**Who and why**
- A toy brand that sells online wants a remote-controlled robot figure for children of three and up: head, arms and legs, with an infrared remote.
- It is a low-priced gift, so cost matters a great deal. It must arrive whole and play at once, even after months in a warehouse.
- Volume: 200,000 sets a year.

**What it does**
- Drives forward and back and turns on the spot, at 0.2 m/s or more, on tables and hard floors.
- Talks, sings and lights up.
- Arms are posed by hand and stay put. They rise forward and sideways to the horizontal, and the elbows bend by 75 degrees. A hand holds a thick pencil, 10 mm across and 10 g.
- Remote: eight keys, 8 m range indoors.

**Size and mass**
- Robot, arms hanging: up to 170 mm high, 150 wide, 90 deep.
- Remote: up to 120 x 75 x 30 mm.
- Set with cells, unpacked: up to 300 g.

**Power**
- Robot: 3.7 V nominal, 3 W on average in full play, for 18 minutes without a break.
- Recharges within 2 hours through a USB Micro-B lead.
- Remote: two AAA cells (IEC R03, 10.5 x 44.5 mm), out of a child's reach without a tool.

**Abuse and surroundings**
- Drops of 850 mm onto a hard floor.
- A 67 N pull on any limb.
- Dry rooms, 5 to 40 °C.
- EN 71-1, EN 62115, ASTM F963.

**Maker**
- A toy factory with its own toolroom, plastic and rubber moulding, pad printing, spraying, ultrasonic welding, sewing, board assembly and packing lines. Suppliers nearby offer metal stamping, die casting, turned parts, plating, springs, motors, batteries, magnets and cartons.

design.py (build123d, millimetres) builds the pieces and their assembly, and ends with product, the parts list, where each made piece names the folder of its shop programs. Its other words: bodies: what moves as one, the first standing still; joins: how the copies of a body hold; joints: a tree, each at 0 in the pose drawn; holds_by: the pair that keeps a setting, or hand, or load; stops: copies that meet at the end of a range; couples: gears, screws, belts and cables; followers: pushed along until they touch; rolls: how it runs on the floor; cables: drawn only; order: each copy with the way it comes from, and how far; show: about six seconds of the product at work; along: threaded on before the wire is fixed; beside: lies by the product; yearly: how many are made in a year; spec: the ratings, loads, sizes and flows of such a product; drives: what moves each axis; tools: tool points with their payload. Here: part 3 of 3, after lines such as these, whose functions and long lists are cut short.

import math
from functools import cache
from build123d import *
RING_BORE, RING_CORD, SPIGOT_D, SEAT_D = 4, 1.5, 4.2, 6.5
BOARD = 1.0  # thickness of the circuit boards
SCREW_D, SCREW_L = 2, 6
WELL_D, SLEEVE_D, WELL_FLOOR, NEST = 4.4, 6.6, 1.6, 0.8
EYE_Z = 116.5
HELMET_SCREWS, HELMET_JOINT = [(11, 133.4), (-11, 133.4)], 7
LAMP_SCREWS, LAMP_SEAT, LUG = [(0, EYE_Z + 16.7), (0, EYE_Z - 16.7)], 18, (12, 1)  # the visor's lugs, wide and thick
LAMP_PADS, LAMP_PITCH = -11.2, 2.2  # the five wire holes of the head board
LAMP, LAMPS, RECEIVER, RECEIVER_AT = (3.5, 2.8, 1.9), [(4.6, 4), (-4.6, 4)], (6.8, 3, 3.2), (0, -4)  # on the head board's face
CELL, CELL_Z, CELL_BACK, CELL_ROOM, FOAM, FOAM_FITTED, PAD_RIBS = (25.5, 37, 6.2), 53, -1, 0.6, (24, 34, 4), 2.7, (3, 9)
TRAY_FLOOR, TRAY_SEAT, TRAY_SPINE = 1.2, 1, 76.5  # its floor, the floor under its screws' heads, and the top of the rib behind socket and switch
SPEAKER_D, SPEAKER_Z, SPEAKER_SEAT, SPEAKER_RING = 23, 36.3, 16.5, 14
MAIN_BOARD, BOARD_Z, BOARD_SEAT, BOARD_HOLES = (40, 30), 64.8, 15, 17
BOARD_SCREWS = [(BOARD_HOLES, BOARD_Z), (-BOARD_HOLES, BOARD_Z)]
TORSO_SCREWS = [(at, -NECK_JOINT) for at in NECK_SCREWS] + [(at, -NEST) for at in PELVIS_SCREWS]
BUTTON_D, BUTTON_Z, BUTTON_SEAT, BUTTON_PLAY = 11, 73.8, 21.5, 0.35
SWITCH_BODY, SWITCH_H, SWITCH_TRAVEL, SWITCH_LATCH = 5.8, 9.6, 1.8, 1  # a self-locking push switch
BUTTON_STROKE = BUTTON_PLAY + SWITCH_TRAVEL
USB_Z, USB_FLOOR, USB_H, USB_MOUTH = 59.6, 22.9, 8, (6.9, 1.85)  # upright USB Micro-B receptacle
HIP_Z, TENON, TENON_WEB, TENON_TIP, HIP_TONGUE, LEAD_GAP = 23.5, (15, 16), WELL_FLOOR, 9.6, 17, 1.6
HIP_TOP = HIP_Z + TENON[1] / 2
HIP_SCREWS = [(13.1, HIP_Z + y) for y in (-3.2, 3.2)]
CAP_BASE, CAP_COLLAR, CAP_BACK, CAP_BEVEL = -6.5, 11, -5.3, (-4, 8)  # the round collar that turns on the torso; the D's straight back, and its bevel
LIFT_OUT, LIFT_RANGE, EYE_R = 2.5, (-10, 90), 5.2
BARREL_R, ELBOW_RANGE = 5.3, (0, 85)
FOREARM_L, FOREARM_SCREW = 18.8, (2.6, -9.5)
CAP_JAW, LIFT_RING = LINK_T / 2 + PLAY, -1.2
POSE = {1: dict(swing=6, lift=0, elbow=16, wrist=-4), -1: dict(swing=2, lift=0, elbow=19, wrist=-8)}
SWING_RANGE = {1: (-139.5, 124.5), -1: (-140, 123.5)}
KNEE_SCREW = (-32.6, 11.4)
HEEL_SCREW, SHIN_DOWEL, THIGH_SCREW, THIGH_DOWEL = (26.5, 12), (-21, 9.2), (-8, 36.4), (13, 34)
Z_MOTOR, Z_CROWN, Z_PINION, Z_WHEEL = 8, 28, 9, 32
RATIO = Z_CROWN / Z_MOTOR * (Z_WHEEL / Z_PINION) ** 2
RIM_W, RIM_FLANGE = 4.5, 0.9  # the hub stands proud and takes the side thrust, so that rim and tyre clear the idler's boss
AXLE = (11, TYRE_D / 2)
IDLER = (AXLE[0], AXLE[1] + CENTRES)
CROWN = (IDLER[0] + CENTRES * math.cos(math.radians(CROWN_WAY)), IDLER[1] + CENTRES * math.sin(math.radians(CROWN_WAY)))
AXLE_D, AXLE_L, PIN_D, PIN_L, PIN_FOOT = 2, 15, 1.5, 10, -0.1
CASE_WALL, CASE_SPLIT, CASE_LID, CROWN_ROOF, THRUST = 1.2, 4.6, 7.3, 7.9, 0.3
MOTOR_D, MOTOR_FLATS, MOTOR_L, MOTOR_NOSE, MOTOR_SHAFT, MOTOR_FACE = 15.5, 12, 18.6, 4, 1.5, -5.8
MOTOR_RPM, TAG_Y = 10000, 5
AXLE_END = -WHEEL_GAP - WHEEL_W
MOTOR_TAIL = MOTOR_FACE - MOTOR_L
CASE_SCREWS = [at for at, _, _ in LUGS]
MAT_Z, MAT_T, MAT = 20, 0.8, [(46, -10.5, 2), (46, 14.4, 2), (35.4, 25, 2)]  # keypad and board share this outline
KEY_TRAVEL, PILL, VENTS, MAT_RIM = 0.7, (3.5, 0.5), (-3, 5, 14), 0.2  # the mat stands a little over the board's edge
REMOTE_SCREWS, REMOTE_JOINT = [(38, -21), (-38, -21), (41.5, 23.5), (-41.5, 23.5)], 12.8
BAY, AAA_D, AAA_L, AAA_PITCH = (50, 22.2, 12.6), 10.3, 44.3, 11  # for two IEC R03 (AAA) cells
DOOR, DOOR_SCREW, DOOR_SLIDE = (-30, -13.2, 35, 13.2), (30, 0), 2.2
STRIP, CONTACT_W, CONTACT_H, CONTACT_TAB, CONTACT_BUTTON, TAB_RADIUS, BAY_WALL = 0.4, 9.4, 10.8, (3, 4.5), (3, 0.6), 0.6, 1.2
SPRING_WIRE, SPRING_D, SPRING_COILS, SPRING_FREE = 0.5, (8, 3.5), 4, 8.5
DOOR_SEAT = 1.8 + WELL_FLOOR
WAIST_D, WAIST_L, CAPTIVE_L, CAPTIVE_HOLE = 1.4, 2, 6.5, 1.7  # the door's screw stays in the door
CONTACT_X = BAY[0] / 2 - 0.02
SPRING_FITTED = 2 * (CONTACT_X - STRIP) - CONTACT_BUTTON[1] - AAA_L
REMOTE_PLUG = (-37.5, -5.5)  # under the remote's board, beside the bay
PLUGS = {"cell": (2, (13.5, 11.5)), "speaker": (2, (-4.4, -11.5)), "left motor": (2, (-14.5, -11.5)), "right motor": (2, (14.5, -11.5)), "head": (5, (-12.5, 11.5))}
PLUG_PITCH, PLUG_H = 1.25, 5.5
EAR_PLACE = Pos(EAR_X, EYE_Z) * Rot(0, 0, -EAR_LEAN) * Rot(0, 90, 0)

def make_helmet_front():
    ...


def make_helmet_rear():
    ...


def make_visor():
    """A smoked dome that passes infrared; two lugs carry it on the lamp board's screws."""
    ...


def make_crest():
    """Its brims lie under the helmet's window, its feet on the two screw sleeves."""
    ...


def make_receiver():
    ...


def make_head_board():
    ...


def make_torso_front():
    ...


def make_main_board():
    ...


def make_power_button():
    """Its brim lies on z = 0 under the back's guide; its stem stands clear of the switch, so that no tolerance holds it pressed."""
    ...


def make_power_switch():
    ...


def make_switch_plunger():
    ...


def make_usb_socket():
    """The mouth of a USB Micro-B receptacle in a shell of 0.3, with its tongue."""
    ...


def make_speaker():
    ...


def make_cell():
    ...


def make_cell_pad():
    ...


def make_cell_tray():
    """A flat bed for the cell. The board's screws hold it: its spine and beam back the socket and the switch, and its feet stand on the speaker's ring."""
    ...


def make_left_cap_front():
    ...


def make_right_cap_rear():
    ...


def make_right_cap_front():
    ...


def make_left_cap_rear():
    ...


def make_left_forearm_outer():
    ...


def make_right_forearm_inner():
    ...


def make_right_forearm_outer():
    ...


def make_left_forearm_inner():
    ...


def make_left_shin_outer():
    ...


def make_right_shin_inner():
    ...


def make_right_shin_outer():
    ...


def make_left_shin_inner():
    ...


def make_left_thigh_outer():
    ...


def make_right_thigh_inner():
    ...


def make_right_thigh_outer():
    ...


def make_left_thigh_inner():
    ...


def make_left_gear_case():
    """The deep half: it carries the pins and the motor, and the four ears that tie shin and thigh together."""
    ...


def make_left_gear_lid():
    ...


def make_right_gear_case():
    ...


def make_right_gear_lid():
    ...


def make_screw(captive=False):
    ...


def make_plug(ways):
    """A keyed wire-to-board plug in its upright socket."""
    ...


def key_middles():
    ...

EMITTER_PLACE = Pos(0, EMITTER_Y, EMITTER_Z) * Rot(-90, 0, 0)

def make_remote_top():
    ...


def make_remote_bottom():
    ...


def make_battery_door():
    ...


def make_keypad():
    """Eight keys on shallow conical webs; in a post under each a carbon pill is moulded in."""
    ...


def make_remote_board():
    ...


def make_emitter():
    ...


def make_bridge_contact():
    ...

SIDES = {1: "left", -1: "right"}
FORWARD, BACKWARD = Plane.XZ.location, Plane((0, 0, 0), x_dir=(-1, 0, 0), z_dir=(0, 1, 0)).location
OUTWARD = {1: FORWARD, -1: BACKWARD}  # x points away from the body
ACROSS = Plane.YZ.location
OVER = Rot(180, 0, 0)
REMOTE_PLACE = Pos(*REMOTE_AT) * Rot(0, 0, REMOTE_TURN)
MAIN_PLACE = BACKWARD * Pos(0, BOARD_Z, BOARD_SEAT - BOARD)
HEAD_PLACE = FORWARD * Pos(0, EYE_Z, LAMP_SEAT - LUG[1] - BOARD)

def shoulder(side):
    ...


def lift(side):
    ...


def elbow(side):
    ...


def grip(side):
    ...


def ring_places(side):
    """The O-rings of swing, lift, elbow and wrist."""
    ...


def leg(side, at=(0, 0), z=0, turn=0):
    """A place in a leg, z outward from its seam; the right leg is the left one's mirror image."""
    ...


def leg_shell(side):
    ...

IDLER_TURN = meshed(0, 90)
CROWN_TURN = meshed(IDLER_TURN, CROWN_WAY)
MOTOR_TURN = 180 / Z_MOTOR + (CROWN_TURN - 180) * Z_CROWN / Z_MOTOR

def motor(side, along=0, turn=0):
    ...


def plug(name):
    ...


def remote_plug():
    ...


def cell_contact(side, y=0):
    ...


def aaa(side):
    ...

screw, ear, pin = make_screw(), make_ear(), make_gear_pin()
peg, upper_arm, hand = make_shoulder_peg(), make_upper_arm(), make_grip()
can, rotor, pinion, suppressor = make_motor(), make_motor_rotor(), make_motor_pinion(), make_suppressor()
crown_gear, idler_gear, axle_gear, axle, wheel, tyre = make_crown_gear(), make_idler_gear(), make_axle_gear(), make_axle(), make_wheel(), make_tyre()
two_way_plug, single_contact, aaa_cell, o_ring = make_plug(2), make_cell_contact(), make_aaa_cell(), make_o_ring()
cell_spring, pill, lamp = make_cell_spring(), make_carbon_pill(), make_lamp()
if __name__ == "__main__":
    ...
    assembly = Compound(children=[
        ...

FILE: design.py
        FORWARD * make_torso_front(),  # Torso front-1
        *[BACKWARD * Pos(*at, foot + WELL_FLOOR) * screw for at, foot in TORSO_SCREWS],  # Torso screw
        BACKWARD * Pos(0, BUTTON_Z, BUTTON_SEAT) * make_power_button(),  # Power button-1
        BACKWARD * Pos(0, BUTTON_Z, BOARD_SEAT) * make_power_switch(),  # Power switch-1
        BACKWARD * Pos(0, BUTTON_Z, BOARD_SEAT) * make_switch_plunger(),  # Switch plunger-1
        MAIN_PLACE * make_main_board(),  # Main board-1
        BACKWARD * Pos(0, USB_Z, BOARD_SEAT) * make_usb_socket(),  # USB socket-1
        FORWARD * make_cell_tray(),  # Cell tray-1
        *[BACKWARD * Pos(*at, BOARD_SEAT - BOARD - TRAY_SEAT) * OVER * screw for at in BOARD_SCREWS],  # Board screw
        *[plug(name) * two_way_plug for name in ("speaker", "left motor", "right motor")],  # Two-way plug
        *[place * two_way_plug for place in (plug("cell"), remote_plug())],  # Cell plug
        plug("head") * make_plug(5),  # Head plug-1
        BACKWARD * Pos(0, SPEAKER_Z, SPEAKER_SEAT) * OVER * make_speaker(),  # Speaker-1
        FORWARD * Pos(0, CELL_Z, CELL_BACK) * make_cell(),  # Lithium cell-1
        FORWARD * Pos(0, CELL_Z, CELL_BACK + CELL[2]) * make_cell_pad(),  # Cell pad-1
        FORWARD * make_helmet_front(),  # Helmet front-1
        BACKWARD * make_helmet_rear(),  # Helmet rear-1
        *[BACKWARD * Pos(*at, WELL_FLOOR - HELMET_JOINT) * screw for at in HELMET_SCREWS],  # Helmet screw
        FORWARD * make_visor(),  # Visor-1
        Pos(0, 0, EYE_Z) * make_crest(),  # Crest-1
        *[OUTWARD[side] * EAR_PLACE * ear for side in SIDES],  # Ear
        HEAD_PLACE * make_head_board(),  # Head board-1
        *[HEAD_PLACE * Pos(*at, BOARD) * lamp for at in LAMPS],  # Lamp
        HEAD_PLACE * Pos(*RECEIVER_AT, BOARD) * make_receiver(),  # Receiver-1
        *[FORWARD * Pos(*at, LAMP_SEAT - LUG[1] - BOARD) * OVER * screw for at in LAMP_SCREWS],  # Lamp screw
        *[shoulder(side) * OUTWARD[side] * Pos(CAP_BASE, 0) * peg for side in SIDES],  # Shoulder peg
        shoulder(1) * FORWARD * make_left_cap_front(),  # Left cap front-1
        shoulder(1) * FORWARD * make_left_cap_rear(),  # Left cap rear-1
        shoulder(-1) * BACKWARD * make_right_cap_front(),  # Right cap front-1
        shoulder(-1) * BACKWARD * make_right_cap_rear(),  # Right cap rear-1
        *[shoulder(side) * BACKWARD * Pos(-side * LIFT_OUT, 0, CAP_JAW + WELL_FLOOR) * screw for side in SIDES],  # Cap screw
        *[lift(side) * OUTWARD[side] * upper_arm for side in SIDES],  # Upper arm
        elbow(1) * ACROSS * make_left_forearm_outer(),  # Left forearm outer-1
        elbow(1) * ACROSS * make_left_forearm_inner(),  # Left forearm inner-1
        elbow(-1) * ACROSS * make_right_forearm_outer(),  # Right forearm outer-1
        elbow(-1) * ACROSS * make_right_forearm_inner(),  # Right forearm inner-1
        *[elbow(side) * ACROSS * Pos(*FOREARM_SCREW, -side * (NEST + WELL_FLOOR)) * Rot(90 + side * 90, 0, 0) * screw for side in SIDES],  # Forearm screw
        *[grip(side) * OUTWARD[side] * hand for side in SIDES],  # Grip
        *[place * o_ring for side in SIDES for place in ring_places(side)],  # O-ring
        *[FORWARD * Pos(side * x, z, TENON_WEB / 2) * screw for side in SIDES for x, z in HIP_SCREWS],  # Hip screw
        leg_shell(1) * make_left_thigh_outer(),  # Left thigh outer-1
        leg_shell(1) * make_left_thigh_inner(),  # Left thigh inner-1
        leg_shell(-1) * make_right_thigh_outer(),  # Right thigh outer-1
        leg_shell(-1) * make_right_thigh_inner(),  # Right thigh inner-1
        leg_shell(1) * make_left_shin_outer(),  # Left shin outer-1
        leg_shell(1) * make_left_shin_inner(),  # Left shin inner-1
        leg_shell(-1) * make_right_shin_outer(),  # Right shin outer-1
        leg_shell(-1) * make_right_shin_inner(),  # Right shin inner-1
        *[leg(side, at, -WELL_FLOOR) * OVER * screw for side in SIDES for at in (KNEE_SCREW, HEEL_SCREW, THIGH_SCREW)],  # Leg screw
        leg_shell(1) * make_left_gear_case(),  # Left gear case-1
        leg_shell(1) * make_left_gear_lid(),  # Left gear lid-1
        leg_shell(-1) * make_right_gear_case(),  # Right gear case-1
        leg_shell(-1) * make_right_gear_lid(),  # Right gear lid-1
        *[leg(side, at, CASE_SPLIT + WELL_FLOOR) * screw for side in SIDES for at in CASE_SCREWS],  # Case screw
        *[motor(side) * can for side in SIDES],  # Motor
        *[motor(side) * rotor for side in SIDES],  # Motor rotor
        *[motor(side, -MOTOR_L - 2.5) * suppressor for side in SIDES],  # Suppressor
        *[motor(side, 1.6, MOTOR_TURN) * pinion for side in SIDES],  # Motor pinion
        *[leg(side, CROWN, 0, CROWN_TURN) * crown_gear for side in SIDES],  # Crown gear
        *[leg(side, IDLER, 0, IDLER_TURN) * idler_gear for side in SIDES],  # Idler gear
        *[leg(side, at, PIN_FOOT) * pin for side in SIDES for at in (CROWN, IDLER)],  # Gear pin
        *[leg(side, AXLE) * axle_gear for side in SIDES],  # Axle gear
        *[leg(side, AXLE, AXLE_END) * axle for side in SIDES],  # Axle
        *[leg(side, AXLE, AXLE_END) * wheel for side in SIDES],  # Wheel
        *[leg(side, AXLE, AXLE_END + RIM_FLANGE) * tyre for side in SIDES],  # Tyre
        REMOTE_PLACE * make_remote_top(),  # Remote top-1
        REMOTE_PLACE * make_remote_bottom(),  # Remote bottom-1
        *[REMOTE_PLACE * Pos(*at, REMOTE_JOINT - WELL_FLOOR) * OVER * screw for at in REMOTE_SCREWS],  # Remote screw
        REMOTE_PLACE * make_keypad(),  # Keypad-1
        *[REMOTE_PLACE * Pos(*at, MAT_Z + KEY_TRAVEL) * pill for at in key_middles()],  # Carbon pill
        REMOTE_PLACE * Pos(0, 0, MAT_Z - BOARD) * make_remote_board(),  # Remote board-1
        REMOTE_PLACE * EMITTER_PLACE * make_emitter(),  # Emitter-1
        *[cell_contact(-1, y) * single_contact for y in (-AAA_PITCH / 2, AAA_PITCH / 2)],  # Cell contact
        cell_contact(1) * make_bridge_contact(),  # Bridge contact-1
        *[aaa(side) * Pos(0, 0, -SPRING_FITTED) * cell_spring for side in SIDES],  # Cell spring
        *[aaa(side) * aaa_cell for side in SIDES],  # AAA cell
        REMOTE_PLACE * make_battery_door(),  # Battery door-1
        REMOTE_PLACE * Pos(*DOOR_SCREW, DOOR_SEAT - WELL_FLOOR) * OVER * make_screw(captive=True),  # Door screw-1
    ])

# ---------------------------------------------------------------- the product
BLUE, BLACK, SATIN, NATURAL = "#08a6d6 plastic", "#141414 plastic", "#1e1e1e plastic", "#ece8dc plastic"
NUMBER = {1: 1, -1: 2}
WIRE = 0.8  # 30 AWG stranded

TAB_LEAD = (-CONTACT_X - TAB_RADIUS, BAY[2] + BAY_WALL + TAB_RADIUS + STRIP + WIRE / 2)  # a lead lies soldered on the crown of each cell contact's tab


def spot(place, *at):
    return [round(v, 3) for v in (place * Pos(*at or (0, 0, 0))).position]


def way(place, *direction):
    return [round(v, 4) for v in (place * Pos(*direction)).position - place.position]


def made(material, finish, *names, **more):
    return {name: {"folder": name.lower().replace(" ", "_"), "material": material, "finish": finish, **more} for name in names}


def handed(*names):
    return [f"{hand} {name}" for hand in ("Left", "Right") for name in names]


def copies(name, *numbers):
    return [f"{name}-{n}" for n in numbers]


def put(names, direction=None, travel=30):
    return {"put": [names] if isinstance(names, str) else names, **({"from": direction, "travel": travel} if direction else {})}


def wire(finish, *points):
    return {"d": WIRE, "finish": f"{finish} plastic", "through": [["frame", [round(v, 2) for v in at], list(heading)] for at, heading in points]}


def remote_lead(k):
    """From the plug, in a loop beside the bay, to a contact's tab: over 70 long, so that the shells lie side by side while it is plugged in."""
    way_points = [((REMOTE_PLUG[0] + (k - 0.5) * PLUG_PITCH, REMOTE_PLUG[1], MAT_Z - BOARD - PLUG_H), DOWN), ((-40, -12 - k, 8), (-1, 0, 0)),
                  ((-43.5 - k, 0, 9), (0, 1, 0)), ((-39, 16.5 + k, 9 + 2 * k), (1, 0, 0.3)),
                  *[[((-34, 6, 12), (0, -1, 0.2)), ((-32, -3.5, 14.6), (0.6, -1, 0.1))], [((-34.5, 10, 14), (0, -1, 0.2)), ((-33, 3.6, 15.6), (0.7, -0.7, 0))]][k],
                  ((TAB_LEAD[0], (k - 0.5) * AAA_PITCH, TAB_LEAD[1]), (1, 0.4 * k, 0))]
    return [(spot(REMOTE_PLACE, *at), way(REMOTE_PLACE, *heading)) for at, heading in way_points]


def arm_entries(side):
    hand, name, n, pose = SIDES[side], SIDES[side].title(), NUMBER[side], POSE[side]
    front, rear, outer, inner = (f"{name} {half}-1" for half in ("cap front", "cap rear", "forearm outer", "forearm inner"))
    peg, link, claw = f"Shoulder peg-{n}", f"Upper arm-{n}", f"Grip-{n}"
    swing_ring, lift_ring, elbow_ring, wrist_ring = copies("O-ring", *range(4 * n - 3, 4 * n + 1))
    swing, lifted, bent = ([v - pose[joint] for v in ends] for joint, ends in (("swing", SWING_RANGE[side]), ("lift", LIFT_RANGE), ("elbow", ELBOW_RANGE)))
    inward, back = way(elbow(side), -side, 0, 0), way(shoulder(side), 0, 1, 0)
    return {
        "bodies": {f"{hand} shoulder": [front, rear, peg, f"Cap screw-{n}", swing_ring, lift_ring], f"{hand} upper arm": [link],
                   f"{hand} forearm": [outer, inner, f"Forearm screw-{n}", elbow_ring], f"{hand} grip": [claw, wrist_ring]},
        "joints": [
            {"name": f"{hand} swing", "type": "hinge", "on": "frame", "moves": f"{hand} shoulder", "at": spot(shoulder(side), side * (CAP_BASE - 1.5), 0, 0), "axis": way(shoulder(side), -1, 0, 0), "range": swing, "holds_by": [swing_ring, "Torso front-1"]},
            {"name": f"{hand} lift", "type": "hinge", "on": f"{hand} shoulder", "moves": f"{hand} upper arm", "at": spot(lift(side)), "axis": way(lift(side), 0, -side, 0), "range": lifted, "holds_by": [lift_ring, link]},
            {"name": f"{hand} elbow", "type": "hinge", "on": f"{hand} upper arm", "moves": f"{hand} forearm", "at": spot(elbow(side)), "axis": way(elbow(side), -1, 0, 0), "range": bent, "holds_by": [elbow_ring, link]},
            {"name": f"{hand} wrist", "type": "hinge", "on": f"{hand} forearm", "moves": f"{hand} grip", "at": spot(elbow(side), 0, 0, 0.8 - FOREARM_L), "axis": way(elbow(side), 0, 0, side), "holds_by": [wrist_ring, outer]}],
        "stops": [{"joint": joint, "at": at, "between": pair} for joint, at, pair in (
            (f"{hand} swing", swing[0], [inner, "Helmet rear-1"]), (f"{hand} swing", swing[1], [inner, "Helmet front-1"]), (f"{hand} lift", lifted[0], [link, front]),
            (f"{hand} lift", lifted[1], [link, front]), (f"{hand} elbow", bent[0], [link, outer]), (f"{hand} elbow", bent[1], [link, outer]))],
        "tools": [{"on": claw, "at": spot(grip(side)), "payload_kg": 0.01}],
        "order": [
            {"group": f"{hand} peg", "steps": [put(peg), put(swing_ring, way(shoulder(side), -side, 0, 0))]},
            {"group": f"{hand} grip", "steps": [put(claw), put(wrist_ring, way(elbow(side), 0, 0, 1))]},
            {"group": f"{hand} cap", "steps": [put(front), put(lift_ring, back)]},
            {"group": f"{hand} arm", "steps": [
                put(outer), put(elbow_ring, inward), put(link, inward), put(f"@{hand} grip", inward), put(inner, inward), put(f"Forearm screw-{n}", inward),
                put(f"@{hand} cap", [-v for v in back]), put(f"@{hand} peg", back), put(rear, back), put(f"Cap screw-{n}", back)]}],
    }


def leg_entries(side):
    hand, name, n = SIDES[side], SIDES[side].title(), NUMBER[side]
    can, rotor, pinion, crown, idler, gear, axle, hub, tyre = (f"{piece}-{n}" for piece in (
        "Motor", "Motor rotor", "Motor pinion", "Crown gear", "Idler gear", "Axle gear", "Axle", "Wheel", "Tyre"))
    case, pins, out, inward = f"{name} gear case-1", copies("Gear pin", 2 * n - 1, 2 * n), [side, 0, 0], [-side, 0, 0]
    turning = {"wheel": (AXLE, 2), "idler": (IDLER, 3.5), "crown": (CROWN, 4.5)}
    lead = lambda k: [((side * (14.5 + k * 0.62), BOARD_SEAT - BOARD - PLUG_H, BOARD_Z - 11.5), (0, -1, 0)), ((side * (15.3 + k * 0.5), 5.4, 46), (0, 0, -1)), ((side * 14.6, 4.4 + k * 0.5, 36), (0, -0.3, -1)),
                      ((side * 16.4, k * 0.5, HIP_TOP + 0.85), (side, 0, 0)), ((side * 21.4, k * 0.5, HIP_TOP + 0.85), (side, 0, 0)), ((side * 23.7, -7, 31.2 + k * 0.5), (0, -1, -0.2)),
                      ((side * 23.6, -24, CROWN[1] + k * 3), (0, -1, 0)),
                      ((side * 28, -31.5, CROWN[1] + k * TAG_Y), (side, 0, 0)), (spot(leg(side, (MOTOR_TAIL - 3, CROWN[1] + k * TAG_Y), CASE_SPLIT)), (side * 0.6, 1, 0))]
    return {
        "bodies": {f"{hand} wheel": [axle, gear, hub, tyre], f"{hand} idler": [idler], f"{hand} crown": [crown], f"{hand} rotor": [rotor, pinion]},
        "joins": [[gear, axle, "press"], [hub, axle, "press"], [tyre, hub, "press"], [pinion, rotor, "press"], [f"Suppressor-{n}", can, "solder"]],
        "joints": [*[{"name": f"{hand} {what}", "type": "hinge", "on": "frame", "moves": f"{hand} {what}", "at": spot(leg(side, at, z)), "axis": [1, 0, 0]} for what, (at, z) in turning.items()],
                   {"name": f"{hand} rotor", "type": "hinge", "on": "frame", "moves": f"{hand} rotor", "at": spot(motor(side)), "axis": [0, 1, 0]}],
        "couples": [{"follows": f"{hand} idler", "drive": f"{hand} wheel", "ratio": -Z_WHEEL / Z_PINION, "between": [idler, gear]},
                    {"follows": f"{hand} crown", "drive": f"{hand} idler", "ratio": -Z_WHEEL / Z_PINION, "between": [crown, idler]},
                    {"follows": f"{hand} rotor", "drive": f"{hand} crown", "ratio": side * Z_CROWN / Z_MOTOR, "between": [pinion, crown]}],
        # 0.45 mN m at 10,000 rpm, and 0.55 mN m at the bridge's limit of 0.35 A, through 44 : 1 at 60%; a tyre slips at 5 mN m, and a skid drags with 1
        "drives": [{"joint": f"{hand} wheel", "by": [can, rotor], "rated": 0.012, "peak": 0.014, "speed": round(6 * MOTOR_RPM / RATIO)}],
        "cables": [wire("red", *lead(1)), wire("black", *lead(-1))],
        "order": [
            {"group": f"{hand} motor", "steps": [put([can, rotor]), put(pinion, [0, 1, 0]), put(f"Suppressor-{n}", [0, -1, 0])]},
            {"group": f"{hand} axle", "steps": [put(axle), put(gear, out)]},
            {"group": f"{hand} wheel", "steps": [put(hub), put(tyre, out)]},
            {"group": f"{hand} drive", "steps": [
                put(case), put(pins, out), put(f"@{hand} axle", out), put(idler, out), put(f"@{hand} motor", out), put(crown, out),
                put(f"{name} gear lid-1", out), put(copies("Case screw", 3 * n - 2, 3 * n - 1, 3 * n), out), put(f"@{hand} wheel", inward)]},
            {"group": f"{hand} leg", "steps": [
                put(f"{name} shin outer-1"), put(f"@{hand} drive", inward), put(f"{name} thigh outer-1", out),
                put(f"{name} shin inner-1", inward), put(f"{name} thigh inner-1", inward), put(copies("Leg screw", 3 * n - 2, 3 * n - 1, 3 * n), inward)]}],
    }


def limbs(key):
    return [entry for entries in (arm_entries, leg_entries) for side in SIDES for entry in entries(side).get(key, [])]


def plug_pin(name, k):
    ways, _ = PLUGS[name]
    return spot(plug(name), (k - (ways - 1) / 2) * PLUG_PITCH, 0, PLUG_H)


FRONT, BACK, UP, DOWN = [0, -1, 0], [0, 1, 0], [0, 0, 1], [0, 0, -1]
PILLS = copies("Carbon pill", *range(1, 9))
SCREW = {"bought": f"TAPPING {SCREW_D}x{SCREW_L}"}
# The knurl that holds the pinion on the motor's shaft is drawn plain
MOTOR = {"bought": "brushed DC motor FF-030 with knurled shaft, 3.7 V, 10000 rpm, 0.45 mN m, 0.3 A", "finish": "zinc steel"}
SWITCH = {"bought": "self-locking push switch 5.8 x 5.8, DPDT, SMD, 2 N, 30 V 0.1 A, with its return spring", "finish": "black plastic"}

product = {
    "name": "Robot Mini, infrared remote-controlled toy robot",
    "yearly": 200000,
    "pieces": {
        **made("ABS", BLUE, "Helmet front", "Helmet rear", *handed("cap front", "cap rear", "forearm outer", "forearm inner", "thigh outer", "thigh inner"), "Remote top", "Remote bottom", "Battery door"),
        **made("ABS", BLACK, "Crest", "Ear", "Grip", "Power button", "Cell tray", "Wheel", *handed("gear case", "gear lid")),
        **made("ABS", SATIN, "Torso front", "Torso rear", *handed("shin outer", "shin inner")),
        **made("PC", "#0c0a0c plastic", "Visor"),  # smoked, not opaque: the lamps and the remote's infrared pass
        **made("acetal (POM)", BLACK, "Shoulder peg", "Upper arm"),
        **made("acetal (POM)", NATURAL, "Crown gear", "Axle gear"),
        **made("PA6", NATURAL, "Motor pinion", "Idler gear"),
        **made("TPE", "black rubber", "Tyre"),
        **made("silicone", "#dcdcd0 rubber", "Keypad"),
        **made("foam", "dark grey foam", "Cell pad"),
        **made("cold-heading steel C10C", "nickel", "Axle"),
        **made("steel DC01", "nickel", "Cell contact", "Bridge contact", set=True),
        **made("FR4", "green", "Main board", "Head board", "Remote board"),
        **{f"{what} screw": SCREW for what in ("Torso", "Board", "Helmet", "Lamp", "Cap", "Forearm", "Hip", "Leg", "Case", "Remote")},
        "Door screw": {"bought": f"captive tapping screw {SCREW_D} x {CAPTIVE_L}, pan head, waisted shank", "finish": "zinc steel", "material": "steel", "grams": 0.2,
                       "threads": [{"male": True, "d": SCREW_D, "pitch": -0.8, "from": [0, 0, -WAIST_L], "to": [0, 0, -CAPTIVE_L]}]},
        "Gear pin": {"bought": f"ISO2338 {PIN_D}x{PIN_L}"},
        "Motor": {**MOTOR, "grams": 7.5},
        "Motor rotor": {**MOTOR, "grams": 3.5},
        "Suppressor": {"bought": "ceramic disc capacitor 100 nF 50 V, motor suppression", "finish": "#c8842c plastic", "grams": 0.1},
        "Power switch": {**SWITCH, "grams": 0.3},
        "Switch plunger": {**SWITCH, "grams": 0.05},
        # A socket on the board and the plug on its lead are drawn as one piece
        "Two-way plug": {"bought": "Molex PicoBlade 1.25 socket with its plug, 2-way, 1 A", "finish": NATURAL, "grams": 0.15},
        "Cell plug": {"bought": "Molex PicoBlade 1.25 SMD socket with its plug, 2-way, 1 A", "finish": NATURAL, "grams": 0.15},
        "Head plug": {"bought": "Molex PicoBlade 1.25 socket with its plug, 5-way, 1 A", "finish": NATURAL, "grams": 0.3},
        "USB socket": {"bought": "USB Micro-B receptacle, upright, 5 V 1.8 A", "finish": "nickel", "grams": 0.4},
        "Speaker": {"bought": "speaker 23 mm, 8 ohm 0.5 W", "finish": "zinc steel", "grams": 3.5},
        # The cell's own protection board reads the thermistor, so that two leads leave it
        "Lithium cell": {"bought": "lithium polymer battery 602535, 3.7 V 0.5 Ah, with protection circuit and thermistor", "finish": "aluminium", "grams": 10.5},
        "AAA cell": {"bought": "CELL AAA", "grams": 11},
        "Cell spring": {"bought": f"conical battery spring for AAA, nickel-plated wire {SPRING_WIRE}, {SPRING_D[0]} to {SPRING_D[1]} across, free length {SPRING_FREE}", "finish": "nickel", "material": "spring steel", "grams": 0.15},
        "Carbon pill": {"bought": f"conductive carbon silicone keypad pill {PILL[0]} x {PILL[1]}, under 100 ohm", "finish": "black rubber", "material": "silicone", "grams": 0.01},
        "O-ring": {"bought": f"ORING {RING_BORE}x{RING_CORD}"},
        "Emitter": {"bought": "LED 5, infrared 940 nm", "finish": "clear", "grams": 0.3},
        "Lamp": {"bought": "white LED, SMD, 3.5 x 2.8, 3 V 20 mA", "finish": "white plastic", "grams": 0.03},
        "Receiver": {"bought": "infrared receiver module for remote controls, SMD, 940 nm, 3 V", "finish": "black plastic", "grams": 0.1},
    },
    "bodies": {"frame": ["Torso rear-1"], "button": ["Power button-1"], "plunger": ["Switch plunger-1"],
               **{name: pieces for entries in (arm_entries, leg_entries) for side in SIDES for name, pieces in entries(side)["bodies"].items()}},
    "joins": [*limbs("joins"), ["Speaker-1", "Torso rear-1", "glue"], ["Lithium cell-1", "Cell tray-1", "glue"], ["Cell pad-1", "Lithium cell-1", "glue"], ["Emitter-1", "Remote board-1", "solder"],
              *[[part, "Head board-1", "solder"] for part in (*copies("Lamp", 1, 2), "Receiver-1")],
              *[[part, "Main board-1", "solder"] for part in ("Power switch-1", "USB socket-1", "Head plug-1", "Cell plug-1", *copies("Two-way plug", 1, 2, 3))], ["Cell plug-2", "Remote board-1", "solder"],
              *[[pill, "Keypad-1", "overmould"] for pill in PILLS], ["Cell spring-1", "Cell contact-2", "solder"], ["Cell spring-2", "Bridge contact-1", "solder"],
              *[[strip, "Remote bottom-1", "press"] for strip in ("Cell contact-1", "Cell contact-2", "Bridge contact-1")],
              ["Door screw-1", "Battery door-1", "snap"]],  # its thread is wound through the door's narrow hole and catches behind it
    "joints": [*limbs("joints"),
               {"name": "power", "type": "slide", "on": "frame", "moves": "button", "at": [0, BUTTON_SEAT, BUTTON_Z], "axis": FRONT, "range": [0, BUTTON_STROKE]},
               {"name": "switch", "type": "slide", "on": "frame", "moves": "plunger", "at": [0, BOARD_SEAT + SWITCH_BODY - 0.4, BUTTON_Z], "axis": FRONT, "range": [0, SWITCH_TRAVEL], "holds_by": ["Switch plunger-1", "Power switch-1"]}],
    "stops": [*limbs("stops"), {"joint": "power", "at": 0, "between": ["Power button-1", "Torso rear-1"]}, {"joint": "power", "at": BUTTON_STROKE, "between": ["Power button-1", "Switch plunger-1"]},
              *[{"joint": "switch", "at": at, "between": ["Switch plunger-1", "Power switch-1"]} for at in (0, SWITCH_TRAVEL)]],
    "followers": [{"joint": "switch", "between": ["Switch plunger-1", "Power button-1"], "toward": -1}],
    "couples": limbs("couples"),
    "drives": limbs("drives"),
    "tools": limbs("tools"),
    "rolls": {"along": FRONT, "wheels": [[f"{hand} wheel", f"Tyre-{NUMBER[side]}"] for side, hand in SIDES.items()]},
    "beside": ["Remote bottom-1"],
    # Rails. Cell, 3.7 V, 1 A at most: plug J1 of the main board. USB, 5 V, 0.4 A: the charger. Remote, 3 V, 0.1 A: two AAA cells, a plug and a resettable fuse.
    # Each motor, 0.3 A, held to 0.35 A by the driver: one bridge of the DRV8847, plug J3 or J4, a pair over the hip's tenon.
    # Speaker, 0.25 A: a bridge of four transistors behind the voice chip, plug J2. Receiver and two lamps: the controller, plug J5, five wires through the collar.
    # The power button latches, and through a MOSFET in the cell's line cuts off everything but the charger; the bridges also stop when the remote's command ends.
    "cables": [
        *limbs("cables"),
        *[wire(colour, (plug_pin("cell", k), FRONT), ((-15 - k, -2, 76 - k), (0, -1, 0)), ((-10, -12 - k, 76.5), (1, 0, 0)), ((-4 - 1.2 * k, -7, 77.5 - k), (0, 1, -0.2)), ((-3 - 1.2 * k, -CELL_BACK - 3, CELL_Z + CELL[1] / 2), DOWN))
          for k, colour in enumerate(("red", "black"))],
        *[wire("white", (plug_pin("speaker", k), FRONT), ((8.6 - 1.1 * k, 5.2, 47), DOWN), ((7.8 - 1.6 * k, SPEAKER_SEAT - 3.2 + 0.3 * k, SPEAKER_Z + 3.7 - 2 * k), BACK)) for k in range(2)],
        *[wire(colour, (plug_pin("head", k), FRONT), ((7.5 - 0.3 * k, 2 + k - 2, 77.5), (-1, 0, 0.3)), ((2 - k, k - 2, 84), UP), ((2 - k, -4, 99), (0, -0.5, 1)), (spot(HEAD_PLACE, (2 - k) * LAMP_PITCH, LAMP_PADS, 0), FRONT))
          for k, colour in enumerate(("red", "black", "yellow", "green", "blue"))],
        *[wire(colour, *remote_lead(k)) for k, colour in enumerate(("red", "black"))],
    ],
    "order": [
        *limbs("order"),
        {"group": "head board", "steps": [put("Head board-1"), put([*copies("Lamp", 1, 2), "Receiver-1"], FRONT)]},
        {"group": "head", "steps": [
            put("Helmet front-1"), put("Visor-1", BACK, 45), put("@head board", BACK), put(copies("Lamp screw", 1, 2), BACK),
            put(["Ear-1", "Ear-2", "Crest-1"], BACK, 40), put("Helmet rear-1", BACK), put(copies("Helmet screw", 1, 2), BACK, 45)]},
        {"group": "board", "steps": [put("Main board-1"), put(["Power switch-1", "Switch plunger-1"], BACK), put("USB socket-1", BACK), put(["Head plug-1", "Cell plug-1", *copies("Two-way plug", 1, 2, 3)], FRONT)]},
        # The robot is built lying on its back: motors and speaker are plugged in before the tray goes on, head and cell above it, and the chest carries no lead
        put("Torso rear-1"), put(["Power button-1", "Speaker-1"], FRONT, 40), *[put(f"@{hand} leg", FRONT, 70) for hand in SIDES.values()], put(copies("Hip screw", 1, 2, 3, 4), FRONT),
        put("@board", FRONT, 40), put("Cell tray-1", FRONT, 40), put(copies("Board screw", 1, 2), FRONT), put("Lithium cell-1", FRONT), put("Cell pad-1", FRONT),
        put("@head", FRONT, 70), *[put(f"@{hand} arm", FRONT, 70) for hand in SIDES.values()], put("Torso front-1", FRONT, 60), put(copies("Torso screw", 1, 2, 3, 4), BACK, 45),
        {"group": "keys", "steps": [put("Keypad-1"), put(PILLS, DOWN)]},
        {"group": "remote board", "steps": [put("Remote board-1"), put("Emitter-1", DOWN), put("Cell plug-2", DOWN)]},
        {"group": "minus contact", "steps": [put("Cell contact-2"), put("Cell spring-1", way(REMOTE_PLACE, 1, 0, 0))]},
        {"group": "bridge", "steps": [put("Bridge contact-1"), put("Cell spring-2", way(REMOTE_PLACE, -1, 0, 0))]},
        {"group": "remote back", "steps": [put("Remote bottom-1"), put("Cell contact-1", DOWN), put("@minus contact", DOWN), put("@bridge", DOWN)]},
        # The remote is built lying on its face; the back's lead is plugged in before it goes on
        {"group": "remote", "steps": [
            put("Remote top-1"), put("@keys", DOWN), put("@remote board", DOWN), put("@remote back", DOWN), put(copies("Remote screw", 1, 2, 3, 4), DOWN),
            put(copies("AAA cell", 1, 2), DOWN), {"put": ["Battery door-1"], "path": [[v * DOOR_SLIDE for v in way(REMOTE_PLACE, 1, 0, 0)], [0, 0, -15]]}, put("Door screw-1", DOWN)]},
        put("@remote", UP),
    ],
    "show": [
        {"move": {"power": BUTTON_STROKE}, "seconds": 0.2}, {"move": {"power": BUTTON_PLAY + SWITCH_LATCH}, "seconds": 0.2}, {"light": True, "seconds": 0.4},
        {"move": {"roll": 90}, "seconds": 1.2},
        {"move": {"left lift": 75, "right lift": 75, "left elbow": 60, "right elbow": 60}, "seconds": 1},
        {"move": {"left swing": 100, "right swing": -60, "left lift": 10, "right lift": 10, "left elbow": 25, "left wrist": 90, "right wrist": 90}, "seconds": 1},
        {"move": {"left swing": -40, "right swing": 100, "left elbow": -10, "right elbow": -10, "roll": 40}, "seconds": 1},
        {"move": {"roll": 0, **{f"{hand} {joint}": 0 for hand in SIDES.values() for joint in ("swing", "lift", "elbow", "wrist")}}, "seconds": 1.2},
    ],
    "spec": {"grams": 235, "volts": 3.7, "watts": 3, "run_hours": 0.3, "use": "toy", "drop_mm": 850},
}
